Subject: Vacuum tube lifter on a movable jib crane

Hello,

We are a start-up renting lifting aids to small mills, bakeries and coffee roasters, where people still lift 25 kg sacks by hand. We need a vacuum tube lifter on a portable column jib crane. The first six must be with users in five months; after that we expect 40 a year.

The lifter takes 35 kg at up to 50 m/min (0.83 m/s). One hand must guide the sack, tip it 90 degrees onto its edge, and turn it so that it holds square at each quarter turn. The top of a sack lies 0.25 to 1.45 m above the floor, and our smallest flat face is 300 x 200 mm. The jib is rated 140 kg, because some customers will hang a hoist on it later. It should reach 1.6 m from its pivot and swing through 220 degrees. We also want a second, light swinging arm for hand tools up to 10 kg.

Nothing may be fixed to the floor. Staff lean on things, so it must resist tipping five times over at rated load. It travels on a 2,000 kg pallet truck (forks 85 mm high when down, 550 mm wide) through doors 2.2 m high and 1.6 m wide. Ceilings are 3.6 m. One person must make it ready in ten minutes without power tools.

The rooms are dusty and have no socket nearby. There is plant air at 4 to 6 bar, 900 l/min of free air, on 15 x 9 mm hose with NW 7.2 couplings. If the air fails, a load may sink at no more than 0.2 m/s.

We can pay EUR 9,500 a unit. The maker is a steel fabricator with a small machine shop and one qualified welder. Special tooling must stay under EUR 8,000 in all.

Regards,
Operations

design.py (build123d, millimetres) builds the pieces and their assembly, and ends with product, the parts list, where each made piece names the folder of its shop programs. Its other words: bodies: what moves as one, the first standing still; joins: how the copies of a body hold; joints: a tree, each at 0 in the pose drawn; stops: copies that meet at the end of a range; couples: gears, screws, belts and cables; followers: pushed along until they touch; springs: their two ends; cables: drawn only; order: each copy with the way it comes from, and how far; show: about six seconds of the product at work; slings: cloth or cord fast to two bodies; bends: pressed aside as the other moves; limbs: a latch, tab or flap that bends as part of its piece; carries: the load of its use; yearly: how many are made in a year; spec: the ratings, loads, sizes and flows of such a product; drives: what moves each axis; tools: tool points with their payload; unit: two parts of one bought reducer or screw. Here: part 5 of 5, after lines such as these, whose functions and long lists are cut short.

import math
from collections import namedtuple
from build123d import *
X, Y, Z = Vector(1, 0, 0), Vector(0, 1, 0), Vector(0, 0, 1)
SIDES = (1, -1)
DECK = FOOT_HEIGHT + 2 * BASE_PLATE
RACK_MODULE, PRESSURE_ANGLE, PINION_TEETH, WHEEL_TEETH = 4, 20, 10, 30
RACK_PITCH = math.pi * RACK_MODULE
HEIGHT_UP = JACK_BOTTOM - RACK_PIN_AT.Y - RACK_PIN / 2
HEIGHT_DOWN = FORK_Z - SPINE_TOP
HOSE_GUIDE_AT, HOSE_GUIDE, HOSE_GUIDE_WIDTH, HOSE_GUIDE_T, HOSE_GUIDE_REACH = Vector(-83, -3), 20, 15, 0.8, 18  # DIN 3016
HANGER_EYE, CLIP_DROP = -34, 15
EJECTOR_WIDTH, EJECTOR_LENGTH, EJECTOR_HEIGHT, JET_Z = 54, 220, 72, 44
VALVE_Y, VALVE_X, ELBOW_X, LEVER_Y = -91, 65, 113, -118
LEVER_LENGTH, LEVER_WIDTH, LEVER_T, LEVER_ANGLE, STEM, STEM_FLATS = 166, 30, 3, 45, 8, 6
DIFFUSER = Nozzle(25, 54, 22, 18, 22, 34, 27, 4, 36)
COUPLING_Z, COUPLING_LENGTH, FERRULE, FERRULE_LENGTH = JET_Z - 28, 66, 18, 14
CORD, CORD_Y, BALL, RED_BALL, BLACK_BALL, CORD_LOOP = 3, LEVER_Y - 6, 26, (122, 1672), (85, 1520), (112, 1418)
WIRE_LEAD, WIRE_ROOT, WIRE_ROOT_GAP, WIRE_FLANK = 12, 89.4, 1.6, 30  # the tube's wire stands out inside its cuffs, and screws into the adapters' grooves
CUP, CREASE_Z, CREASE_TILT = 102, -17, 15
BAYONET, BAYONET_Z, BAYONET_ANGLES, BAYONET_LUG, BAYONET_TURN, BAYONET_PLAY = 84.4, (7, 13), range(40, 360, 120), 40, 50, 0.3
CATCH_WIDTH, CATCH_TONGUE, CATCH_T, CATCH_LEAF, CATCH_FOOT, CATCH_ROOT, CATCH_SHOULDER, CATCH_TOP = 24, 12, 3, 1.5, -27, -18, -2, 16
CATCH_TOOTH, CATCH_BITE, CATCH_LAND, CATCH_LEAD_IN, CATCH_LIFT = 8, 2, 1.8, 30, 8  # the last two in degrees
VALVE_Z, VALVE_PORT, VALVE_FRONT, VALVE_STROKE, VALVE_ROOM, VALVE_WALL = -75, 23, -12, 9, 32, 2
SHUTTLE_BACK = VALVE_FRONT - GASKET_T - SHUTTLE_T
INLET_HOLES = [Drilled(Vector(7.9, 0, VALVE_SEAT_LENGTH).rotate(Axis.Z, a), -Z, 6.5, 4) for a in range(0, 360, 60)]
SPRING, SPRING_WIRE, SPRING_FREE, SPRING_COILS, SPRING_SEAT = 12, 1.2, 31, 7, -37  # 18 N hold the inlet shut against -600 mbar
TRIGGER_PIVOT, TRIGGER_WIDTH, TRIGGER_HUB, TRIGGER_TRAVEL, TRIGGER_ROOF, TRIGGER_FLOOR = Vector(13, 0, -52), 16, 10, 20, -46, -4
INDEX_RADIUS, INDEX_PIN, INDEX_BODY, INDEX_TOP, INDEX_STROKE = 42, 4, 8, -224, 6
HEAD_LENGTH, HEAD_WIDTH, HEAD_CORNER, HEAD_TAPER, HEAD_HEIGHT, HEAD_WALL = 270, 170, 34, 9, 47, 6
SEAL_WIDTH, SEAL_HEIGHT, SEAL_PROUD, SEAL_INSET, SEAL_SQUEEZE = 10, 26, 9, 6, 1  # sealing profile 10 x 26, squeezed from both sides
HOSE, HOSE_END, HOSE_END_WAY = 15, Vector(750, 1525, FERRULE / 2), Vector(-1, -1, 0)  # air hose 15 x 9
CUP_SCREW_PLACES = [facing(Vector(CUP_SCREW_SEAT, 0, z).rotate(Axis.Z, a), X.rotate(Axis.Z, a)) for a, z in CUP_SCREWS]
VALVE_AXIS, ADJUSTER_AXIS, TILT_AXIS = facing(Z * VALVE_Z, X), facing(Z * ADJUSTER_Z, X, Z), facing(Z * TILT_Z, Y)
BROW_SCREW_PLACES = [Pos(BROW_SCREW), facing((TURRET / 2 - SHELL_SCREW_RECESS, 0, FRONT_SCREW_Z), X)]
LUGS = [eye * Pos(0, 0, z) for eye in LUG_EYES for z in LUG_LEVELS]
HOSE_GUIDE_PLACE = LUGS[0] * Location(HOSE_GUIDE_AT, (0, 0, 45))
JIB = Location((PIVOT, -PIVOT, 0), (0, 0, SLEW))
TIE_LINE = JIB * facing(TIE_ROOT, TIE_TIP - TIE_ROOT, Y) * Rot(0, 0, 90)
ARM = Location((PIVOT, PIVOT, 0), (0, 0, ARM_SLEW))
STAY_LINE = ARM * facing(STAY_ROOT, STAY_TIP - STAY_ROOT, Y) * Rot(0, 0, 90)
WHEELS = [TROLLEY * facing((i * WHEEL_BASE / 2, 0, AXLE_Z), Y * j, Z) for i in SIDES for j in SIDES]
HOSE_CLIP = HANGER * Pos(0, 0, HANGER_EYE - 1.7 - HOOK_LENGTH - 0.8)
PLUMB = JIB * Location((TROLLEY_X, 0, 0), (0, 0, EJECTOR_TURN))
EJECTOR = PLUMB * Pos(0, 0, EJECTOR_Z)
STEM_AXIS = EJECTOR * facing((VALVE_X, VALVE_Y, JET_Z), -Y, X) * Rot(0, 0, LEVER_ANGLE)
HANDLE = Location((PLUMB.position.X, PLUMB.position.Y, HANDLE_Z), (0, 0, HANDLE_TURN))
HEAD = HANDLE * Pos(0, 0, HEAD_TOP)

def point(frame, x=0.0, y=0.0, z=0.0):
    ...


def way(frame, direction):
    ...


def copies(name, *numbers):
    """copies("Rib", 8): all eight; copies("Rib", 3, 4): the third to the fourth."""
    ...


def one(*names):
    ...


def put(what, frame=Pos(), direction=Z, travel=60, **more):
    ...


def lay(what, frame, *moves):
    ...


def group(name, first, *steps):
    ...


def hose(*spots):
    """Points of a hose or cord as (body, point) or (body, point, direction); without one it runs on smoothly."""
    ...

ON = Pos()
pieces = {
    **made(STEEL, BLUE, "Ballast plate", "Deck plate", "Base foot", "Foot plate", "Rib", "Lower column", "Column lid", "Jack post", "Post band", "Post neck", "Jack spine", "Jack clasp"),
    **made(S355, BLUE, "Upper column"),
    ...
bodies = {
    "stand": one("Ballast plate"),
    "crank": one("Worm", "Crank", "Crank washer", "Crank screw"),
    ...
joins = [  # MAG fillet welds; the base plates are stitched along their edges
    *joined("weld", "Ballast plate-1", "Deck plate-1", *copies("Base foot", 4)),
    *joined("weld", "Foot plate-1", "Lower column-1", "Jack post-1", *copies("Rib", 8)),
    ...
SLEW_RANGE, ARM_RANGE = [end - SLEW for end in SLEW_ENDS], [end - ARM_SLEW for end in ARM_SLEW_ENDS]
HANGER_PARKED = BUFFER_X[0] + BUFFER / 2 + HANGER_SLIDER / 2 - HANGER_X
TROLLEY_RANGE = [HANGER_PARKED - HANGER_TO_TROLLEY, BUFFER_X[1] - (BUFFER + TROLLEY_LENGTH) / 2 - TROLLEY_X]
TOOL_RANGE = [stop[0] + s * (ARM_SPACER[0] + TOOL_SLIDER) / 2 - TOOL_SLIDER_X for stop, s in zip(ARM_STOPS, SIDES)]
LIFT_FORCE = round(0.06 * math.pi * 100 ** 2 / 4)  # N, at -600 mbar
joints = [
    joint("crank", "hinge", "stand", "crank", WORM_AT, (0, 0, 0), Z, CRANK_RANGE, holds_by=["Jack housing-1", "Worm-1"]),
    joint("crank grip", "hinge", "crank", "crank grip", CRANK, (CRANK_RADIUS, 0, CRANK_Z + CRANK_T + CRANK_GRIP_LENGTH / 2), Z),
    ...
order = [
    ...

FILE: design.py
    group("pivot post", "Pivot post-1", put("Post block-1", ON, -Z), put("Post block-2"), put("Cheek-1", JIB, Y), put("Cheek-2", JIB, -Y), put(copies("Ear", 2), JIB, X)),
    group("arm post", "Arm post-1", put("Arm block-1", ON, -Z), put("Arm block-2"), put("Shoe cheek-1", ARM, Y), put("Shoe cheek-2", ARM, -Y), put(one("Shoe sole", "Stay tab"), ARM, X), put("Sole pin-1", ON, -Z)),
    put("@pivot post", LUGS[0], X, 200), put("@arm post", LUGS[2], X, 200),
    *[put([f"{name}-{k}", f"{name}-{k + 2}"], ON, direction) for name in ("Pivot sleeve", "Pivot washer", "Pivot bolt") for k, direction in ((1, -Z), (2, Z))],
    group("arm rail", "Arm rail-1", put("Stay anchor-1"), put(copies("Anchor screw", 2)), put("Arm spacer-3", ARM, -X, 400), put("Tool slider-1", ARM, X, 380), put("Arm spacer-4", ARM, X),
          put(copies("Arm stop bolt", 2), ARM, -Y, 90), put(copies("Arm nut", 3, 4), ARM, Y), *[put(name, ARM, -X, 200) for name in ("Arm spacer-2", "Shoe spacer-1", "Arm spacer-1")]),
    put("@arm rail", ARM, X, 220), put("Shoe washer-2", ARM, -Y), put(["Shoe bolt-1", *copies("Shoe screw", 2)], ARM, -Y, 110), put("Shoe washer-1", ARM, Y), put(["Shoe nut-1", *copies("Arm nut", 2)], ARM, Y),
    group("stay", "Stay rod-1", put("Stay lock nut-1", STAY_LINE, -Z), put("Stay clevis-1", STAY_LINE, -Z), put("Stay lock nut-2", STAY_LINE), put("Stay clevis-2", STAY_LINE)),
    lay("@stay", ARM, X * 15, Z * 150), put(copies("Stay bolt", 2), ARM, -Y), put(copies("Stay nut", 2), ARM, Y),
    *[group(f"buffer {k}", f"Buffer-{k}", put(f"Stop spacer-{k}", JIB, Y, 70)) for k in (1, 2)],
    group("rail", "Rail-1", put(copies("Slot nut", 4), JIB, -X, 120), put("@buffer 1", JIB, -X, 120), put("Tip anchor-1", JIB, X, 140), put("Anchor set screw-1")),
    put("@rail", JIB, X, 150), put([*copies("Rail screw", 6), "Root stop bolt-1"], JIB, Y, 110), put([*copies("Rail screw", 7, 12), "Stop nut-1"], JIB, -Y),
    group("tie", "Tie rod-1", put("Tie nut-1", TIE_LINE, -Z), put("Tie clevis-1", TIE_LINE, -Z), put("Tie nut-2", TIE_LINE, Z, 100), put("Turnbuckle-1", TIE_LINE, Z, 80), put("Tie stud-1", TIE_LINE, Z, 90),
          put("Stud nut-1", TIE_LINE, Z, 130), put("Stud nut-2", TIE_LINE), put("Tip clevis-1", TIE_LINE)),
    put("@tie", travel=80), put(one("Ear bolt", "Anchor bolt"), JIB, Y, 90), put(copies("Clevis nut", 2), JIB, -Y),
    group("hanger", "Snap hook-2", {"put": one("Hose hanger", "Hose clip"), "along": "Snap hook-2"}), put("@hanger", JIB, X, 1560),
    group("ejector", "Ejector body-1", put(one("Mixing nozzle"), EJECTOR, -Y, 100), put("Drive nozzle-1", EJECTOR, -Y), put("Plug ring-1", EJECTOR, -Y), put("Screw plug-1", EJECTOR, -Y), put("Second nozzle-1", EJECTOR, Y, 150),
          put("Diffuser-1", EJECTOR, Y, 90), put("Silencer-1", EJECTOR, Y), put(copies("Stage flap", 2), EJECTOR, X), put(copies("Flap screw", 2), EJECTOR, X),
          put("Stage gasket-1", EJECTOR, X), put("Valve cover-1", EJECTOR, X), put(copies("Cover screw", 10), EJECTOR, X),
          put("Manifold gasket-1", EJECTOR, -X), put("Manifold cover-1", EJECTOR, -X), put(copies("Cover screw", 11, 20), EJECTOR, -X),
          put(one("Ball valve", "Valve stem"), EJECTOR, X), put(one("Elbow", "Coupling", "Coupling sleeve", "Hose ferrule"), EJECTOR, X), put("Valve lever-1", STEM_AXIS), put("Lever nut-1", STEM_AXIS)),
    group("seat nut", "Seat nut-1", put("Safety flap-1"), put("Flap screw-3")),
    group("bow", "Bow-1", {"put": ["Eye bolt-1"], "along": "Bow-1"}, put(copies("Bow check nut", 2), ON, -Z)),
    *[group(f"wheel {k}", f"Trolley wheel-{k}", put([f"Wheel bearing inner-{k}", f"Wheel bearing outer-{k}"], WHEELS[k - 1], -Z)) for k in range(1, 5)],
    group("trolley", "Trolley body-1", put(copies("Axle", 2), JIB, Y), *[s for k in range(1, 5) for s in (put(f"@wheel {k}", WHEELS[k - 1]), put(f"Axle clip-{k}", WHEELS[k - 1]))],
          put("@bow", ON, -Z), put("@ejector", ON, -Z, 120), put("Neck seal-1", ON, -Z), put("Mounting plate-1", ON, -Z), put(copies("Bow nut", 2), ON, -Z), put("Neck seal-2", ON, -Z),
          put("Union neck-1", ON, -Z), put(one("Limiting valve", "Limiter cap"), EJECTOR, Y), put("Gauge plug-1", EJECTOR, X), put("Union ring-1", ON, -Z), put("Upper adapter-1", ON, -Z),
          put(one("Union bearing inner", "Union bearing outer"), ON, -Z), put("@seat nut", ON, -Z)),
    put("@trolley", JIB, X, 620), put("@buffer 2", JIB, X), put("Tip stop bolt-1", JIB, Y, 100), put("Stop nut-2", JIB, -Y),
    group("pull strap", "Snap hook-1", *[{"put": [name], "along": "Snap hook-1"} for name in one("Strap lug", "Pull strap")]), put("@pull strap", ON, -Z), put(copies("Lug screw", 2), ON, -Z),
    put(one("Upper cuff", "Lift tube", "Lower cuff"), ON, -Z, lead=WIRE_LEAD, at=point(HANDLE)), {"put": ["Tube clamp-1"], "in_place": "wound"},
    put("Lower adapter-1", ON, -Z, lead=WIRE_LEAD, at=point(HANDLE)), {"put": ["Tube clamp-2"], "in_place": "wound"}, put("Sleeve-1", ON, -Z, 700), {"put": one("Upper strap", "Lower strap"), "in_place": "tied"},
    group("spindle", "Valve spindle-1", put("Inlet washer-1", HANDLE, X), put("Port washer-1", HANDLE, -X)),
    group("disc", "Connection disc-1", put("Disc ring-1"), put("Head ring-1", ON, -Z)),
    group("bell", "Bell-1", put(one("Snap bolt body", "Snap bolt pin")), put("@disc", ON, -Z), put("Bell ring-1", ON, -Z), put(copies("Ring screw", 4), travel=100),
          *[put(f"Shell screw-{k + 2}", HANDLE * place) for k, place in enumerate(BROW_SCREW_PLACES)]),
    group("adjuster", "Hover adjuster-1", put("Adjuster ring-1", HANDLE, -X)),
    group("handle", "Grip-1", put(one("Valve spring", "Pressure pad"), HANDLE, X), put("@spindle", HANDLE, X), put("Valve seat-1", HANDLE, X), put("Trigger-1", HANDLE, X), put("@adjuster", HANDLE, X),
          put(one("Trigger pin", "Adjuster pin"), HANDLE, Y), put("Shell screw-1", HANDLE, -Y), put("Tube cup-1"), *[put(f"Cup screw-{k + 1}", HANDLE * CUP_SCREW_PLACES[k]) for k in range(2)],
          put("Spigot ring-1"), put("Handle filter-1"), put("Knuckle ring-1", HANDLE, Y), put("Knuckle ring-2", HANDLE, -Y), put("@bell", ON, -Z), put("Tilt pin-1", HANDLE, Y, 80), put("Tilt plug-1", HANDLE, Y)),
    put("@handle", ON, -Z, turn={"at": point(HANDLE), "axis": list(Z), "angle": BAYONET_TURN}), put("Catch-1", HANDLE, X), put("Catch screw-1", HANDLE, X),
    group("head", "Suction head-1", put("Boss gasket-1"), put("Head boss-1"), put(copies("Boss screw", 4), ON, -Z), put("Head filter-1", ON, -Z), put("Sack stop-1", ON, -Z),
          put(copies("Sack stop screw", 4), ON, -Z), put("Head seal-1", ON, -Z)),
    put("@head", ON, -Z), put(one("Safety lever body", "Safety lever"), HANDLE, -X),
    {"put": one("Red ball", "Black ball"), "in_place": "threaded"}, put("Hose plug-1"),
]

LEVER_TIPS = [point(STEM_AXIS, s * LEVER_LENGTH / 2, 0, VALVE_Y - LEVER_Y) for s in SIDES]

# There are no electrics. Plant air at 4 to 6 bar, from the works' regulator: hose 15 x 9, quick coupling, ball valve (red ball: stop, black ball: start), drive nozzle, silencer.
# Vacuum to -600 mbar: suction head, connection disc, bell, knuckle, hover adjuster, the control valve's port, filter, lift tube, safety flap, union, manifold, three ejector stages.
# The ejector draws 235 Nl/min at the -470 mbar that carry 35 kg; lifting at 830 mm/s takes 195 of them, the bleed hole 25.
# The trigger meters air into the tube past the needle, and the handle sinks; at its end it shuts the port, and the grip's bleed hole frees the load.
cables = [
    {"d": HOSE, "finish": "black rubber", "through": hose(
        *[("trolley", point(EJECTOR, ELBOW_X, VALVE_Y, COUPLING_Z - COUPLING_LENGTH - z), -Z) for z in (1, FERRULE_LENGTH)], ("trolley", point(PLUMB, 76, VALVE_Y, 2217)), ("trolley", point(JIB, 1350, -88, 2155)), ("hanger", point(JIB, 1000, -45, 2192)),
        ("hanger", point(HOSE_CLIP, 20, 0, -CLIP_DROP), way(JIB, -X)), ("hanger", point(HOSE_CLIP, -20, 0, -CLIP_DROP), way(JIB, -X)), ("jib", point(JIB, 380, 8, 2378)), ("jib", point(JIB, 150, 0, 2400)),
        *[("mast", point(HOSE_GUIDE_PLACE, HOSE_GUIDE_REACH, y, -HOSE_GUIDE / 2 - 2 * HOSE_GUIDE_T), Y) for y in (-12, 12)],
        ("mast", (104, 50, 2434)), ("mast", (30, 112, 2400)), ("mast", (-30, 118, 2200)), ("mast", (-60, 120, 1750)), ("stand", (-108, 118, 1250)), ("stand", (-104, 125, 520)),
        ("stand", (-72, 210, DECK + 80)), ("stand", (-56, 380, DECK + 8), (-0.1, 1, 0)), ("stand", (-85, 700, DECK + 8), (-0.1, 1, 0)), ("stand", (-90, 940, 70)), ("stand", (60, 1160, 9), (1, 0.6, 0)),
        ("stand", (400, 1380, 9)), ("stand", (470, 1560, 9)), ("stand", (400, 1850, 9)), ("stand", (520, 2130, 30)), ("stand", (900, 1850, 30)),
        ("stand", (950, 1560, 9)), ("stand", (720, 1400, 9)), ("stand", (560, 1640, 26)), ("stand", (480, 2000, 60)), ("stand", (700, 1980, 9)), ("stand", (900, 1680, 9)), ("stand", HOSE_END, HOSE_END_WAY))},
    {"d": CORD, "finish": "#e8e8e0 plastic", "through": hose(
        ("valve lever", LEVER_TIPS[0], way(PLUMB, -Y)), ("valve lever", list(Vector(LEVER_TIPS[0]) + Vector(way(PLUMB, -Y)) * 12 - Z * 14), -Z),
        *[("stop ball", point(PLUMB, RED_BALL[0], CORD_Y, RED_BALL[1] + z), -Z) for z in (BALL, 0, -BALL)], ("trolley", point(PLUMB, RED_BALL[0] + 2, CORD_Y, CORD_LOOP[1] + 30), -Z),
        ("trolley", point(PLUMB, CORD_LOOP[0], CORD_Y, CORD_LOOP[1]), way(PLUMB, -X)), ("trolley", point(PLUMB, CORD_LOOP[0] - 13, CORD_Y, CORD_LOOP[1] + 30)),
        *[("start ball", point(PLUMB, BLACK_BALL[0], CORD_Y, BLACK_BALL[1] + z), Z) for z in (-BALL, 0, BALL)], ("trolley", point(PLUMB, 56, CORD_Y, 1760)),
        ("valve lever", list(Vector(LEVER_TIPS[1]) + Vector(way(PLUMB, -Y)) * 12 - Z * 14), Z), ("valve lever", LEVER_TIPS[1], way(PLUMB, Y)))},
]

product = {
    "name": "Vacuum tube lifter 35 kg on a portable column jib crane",
    "yearly": 40,
    "pieces": pieces,
    "bodies": bodies,
    "joins": joins,
    "joints": joints,
    "couples": [{"follows": "pinion", "drive": "crank", "ratio": 1 / WHEEL_TEETH, "between": ["Worm wheel-1", "Worm-1"], "unit": True},
                {"follows": "height", "drive": "pinion", "ratio": RACK_PITCH * PINION_TEETH / 360, "between": ["Rack-1", "Pinion shaft-1"], "unit": True}],
    "followers": [{"joint": "valve", "between": ["Valve spindle-1", "Trigger-1"], "toward": -1}],
    "stops": [{"joint": "height", "at": HEIGHT_UP, "between": ["Rack pin-1", "Jack housing-1"]}, {"joint": "height", "at": -HEIGHT_DOWN, "between": ["Rack fork-1", "Jack spine-1"]},
              *[{"joint": "slew", "at": end, "between": ["Rail-1", f"Slew bumper-{k + 1}"]} for k, end in enumerate(SLEW_RANGE)],
              {"joint": "second slew", "at": ARM_RANGE[1], "between": ["Shoe cheek-1", "Slew bumper-3"]},
              *[{"joint": "tool slider", "at": end, "between": ["Tool slider-1", f"Arm spacer-{k + 3}"]} for k, end in enumerate(TOOL_RANGE)],
              {"joint": "trolley", "at": TROLLEY_RANGE[1], "between": ["Trolley body-1", "Buffer-2"]}, {"joint": "hanger", "at": HANGER_PARKED, "between": ["Hose hanger-1", "Buffer-1"]},
              {"joint": "trigger", "at": 0, "between": ["Trigger-1", "Grip-1"]}, {"joint": "valve", "at": VALVE_STROKE, "between": ["Port washer-1", "Grip-1"]},
              {"joint": "tilt", "at": 0, "between": ["Bell-1", "Grip-1"]}, {"joint": "tilt", "at": 90, "between": ["Bell-1", "Grip-1"]}],
    "springs": [{"copy": "Valve spring-1", "from": ["handle", point(HANDLE, SPRING_SEAT, 0, VALVE_Z)], "to": ["spindle", point(HANDLE, SHUTTLE_BACK, 0, VALVE_Z)]}],
    "bends": [["Pressure pad-1", "Valve spindle-1"]],
    "limbs": [{"name": "catch", "of": "Catch-1", "box": [[CUP / 2 - CATCH_T, -CATCH_WIDTH, CATCH_ROOT], [CUP / 2 + 2 * CATCH_T, CATCH_WIDTH, CATCH_TOP + 1]],
               "at": point(HANDLE, CUP / 2 + CATCH_T - CATCH_LEAF / 2, 0, CATCH_ROOT), "axis": way(HANDLE, Y), "range": [0, CATCH_LIFT]}],
    "slings": [["Lift tube-1", "swivel", "handle"], ["Sleeve-1", "swivel", "handle"]],
    "drives": [{"joint": "lift", "by": ["Upper cuff-1", "Lower cuff-1"], "rated": LIFT_FORCE, "peak": LIFT_FORCE, "speed": 830}],
    "tools": [{"on": "Suction head-1", "at": point(HEAD, 0, 0, -HEAD_HEIGHT - SEAL_PROUD), "payload_kg": 35}],
    "cables": cables,
    "order": order,
    "carries": [{"on": ["Suction head-1"], "newtons": 345}],
    "show": [{"move": {"trigger": 15, "lift": 900}, "seconds": 1.1},
             {"move": {"trigger": 0, "lift": 100}, "seconds": 1.1},
             {"move": {"slew": 70, "union": -70, "trolley": -600, "hanger": -250, "second slew": 40, "snap bolt": INDEX_STROKE}, "seconds": 1.3},
             {"move": {"trigger": 9, "lift": 700, "load rotation": 90}, "seconds": 1},
             {"move": {"trigger": TRIGGER_TRAVEL, "snap bolt": 0}, "seconds": 0.3},
             {"move": {"trigger": 0, "lift": 0, "tilt": 90, "crank": -21600, "snap bolt": INDEX_STROKE}, "seconds": 1.2},
             {"move": {"slew": 0, "union": 0, "trolley": 0, "hanger": 0, "second slew": 0, "tilt": 0, "load rotation": 0, "crank": 0}, "seconds": 1.3},
             {"move": {"snap bolt": 0}, "seconds": 0.2}],
    "spec": {"grams": 1750000,
             "loads": [{"on": "Trolley body-1", "newtons": 1400, "way": [0, 0, -1]},  # the jib's rating
                       {"joint": "crank", "newtons": 200}],  # a strong hand; 45 N lift the jack's rated 500 kg
             "flows": [{"of": "air", "bar": 6, "in": point(EJECTOR, ELBOW_X, VALVE_Y, JET_Z - 10), "out": point(EJECTOR, 0, DIFFUSER.y + DIFFUSER.length / 2, JET_Z), "open": {"air valve": 0}, "shut": {"air valve": 90}, "bore": 2.5},
                       {"of": "air", "bar": -0.6, "in": point(HEAD, 0, 0, -8), "out": point(HANDLE, 0, 0, 10), "open": {"trigger": 0}, "shut": {"trigger": TRIGGER_TRAVEL}, "bore": 2},
                       {"of": "air", "bar": -0.6, "in": point(HANDLE * VALVE_AXIS, INLET_HOLES[0].at.X + 1, 0, VALVE_FRONT + 6), "out": point(HANDLE, 0, 0, 10), "open": {"trigger": 17}, "shut": {"trigger": 0}, "bore": 2}]},
}
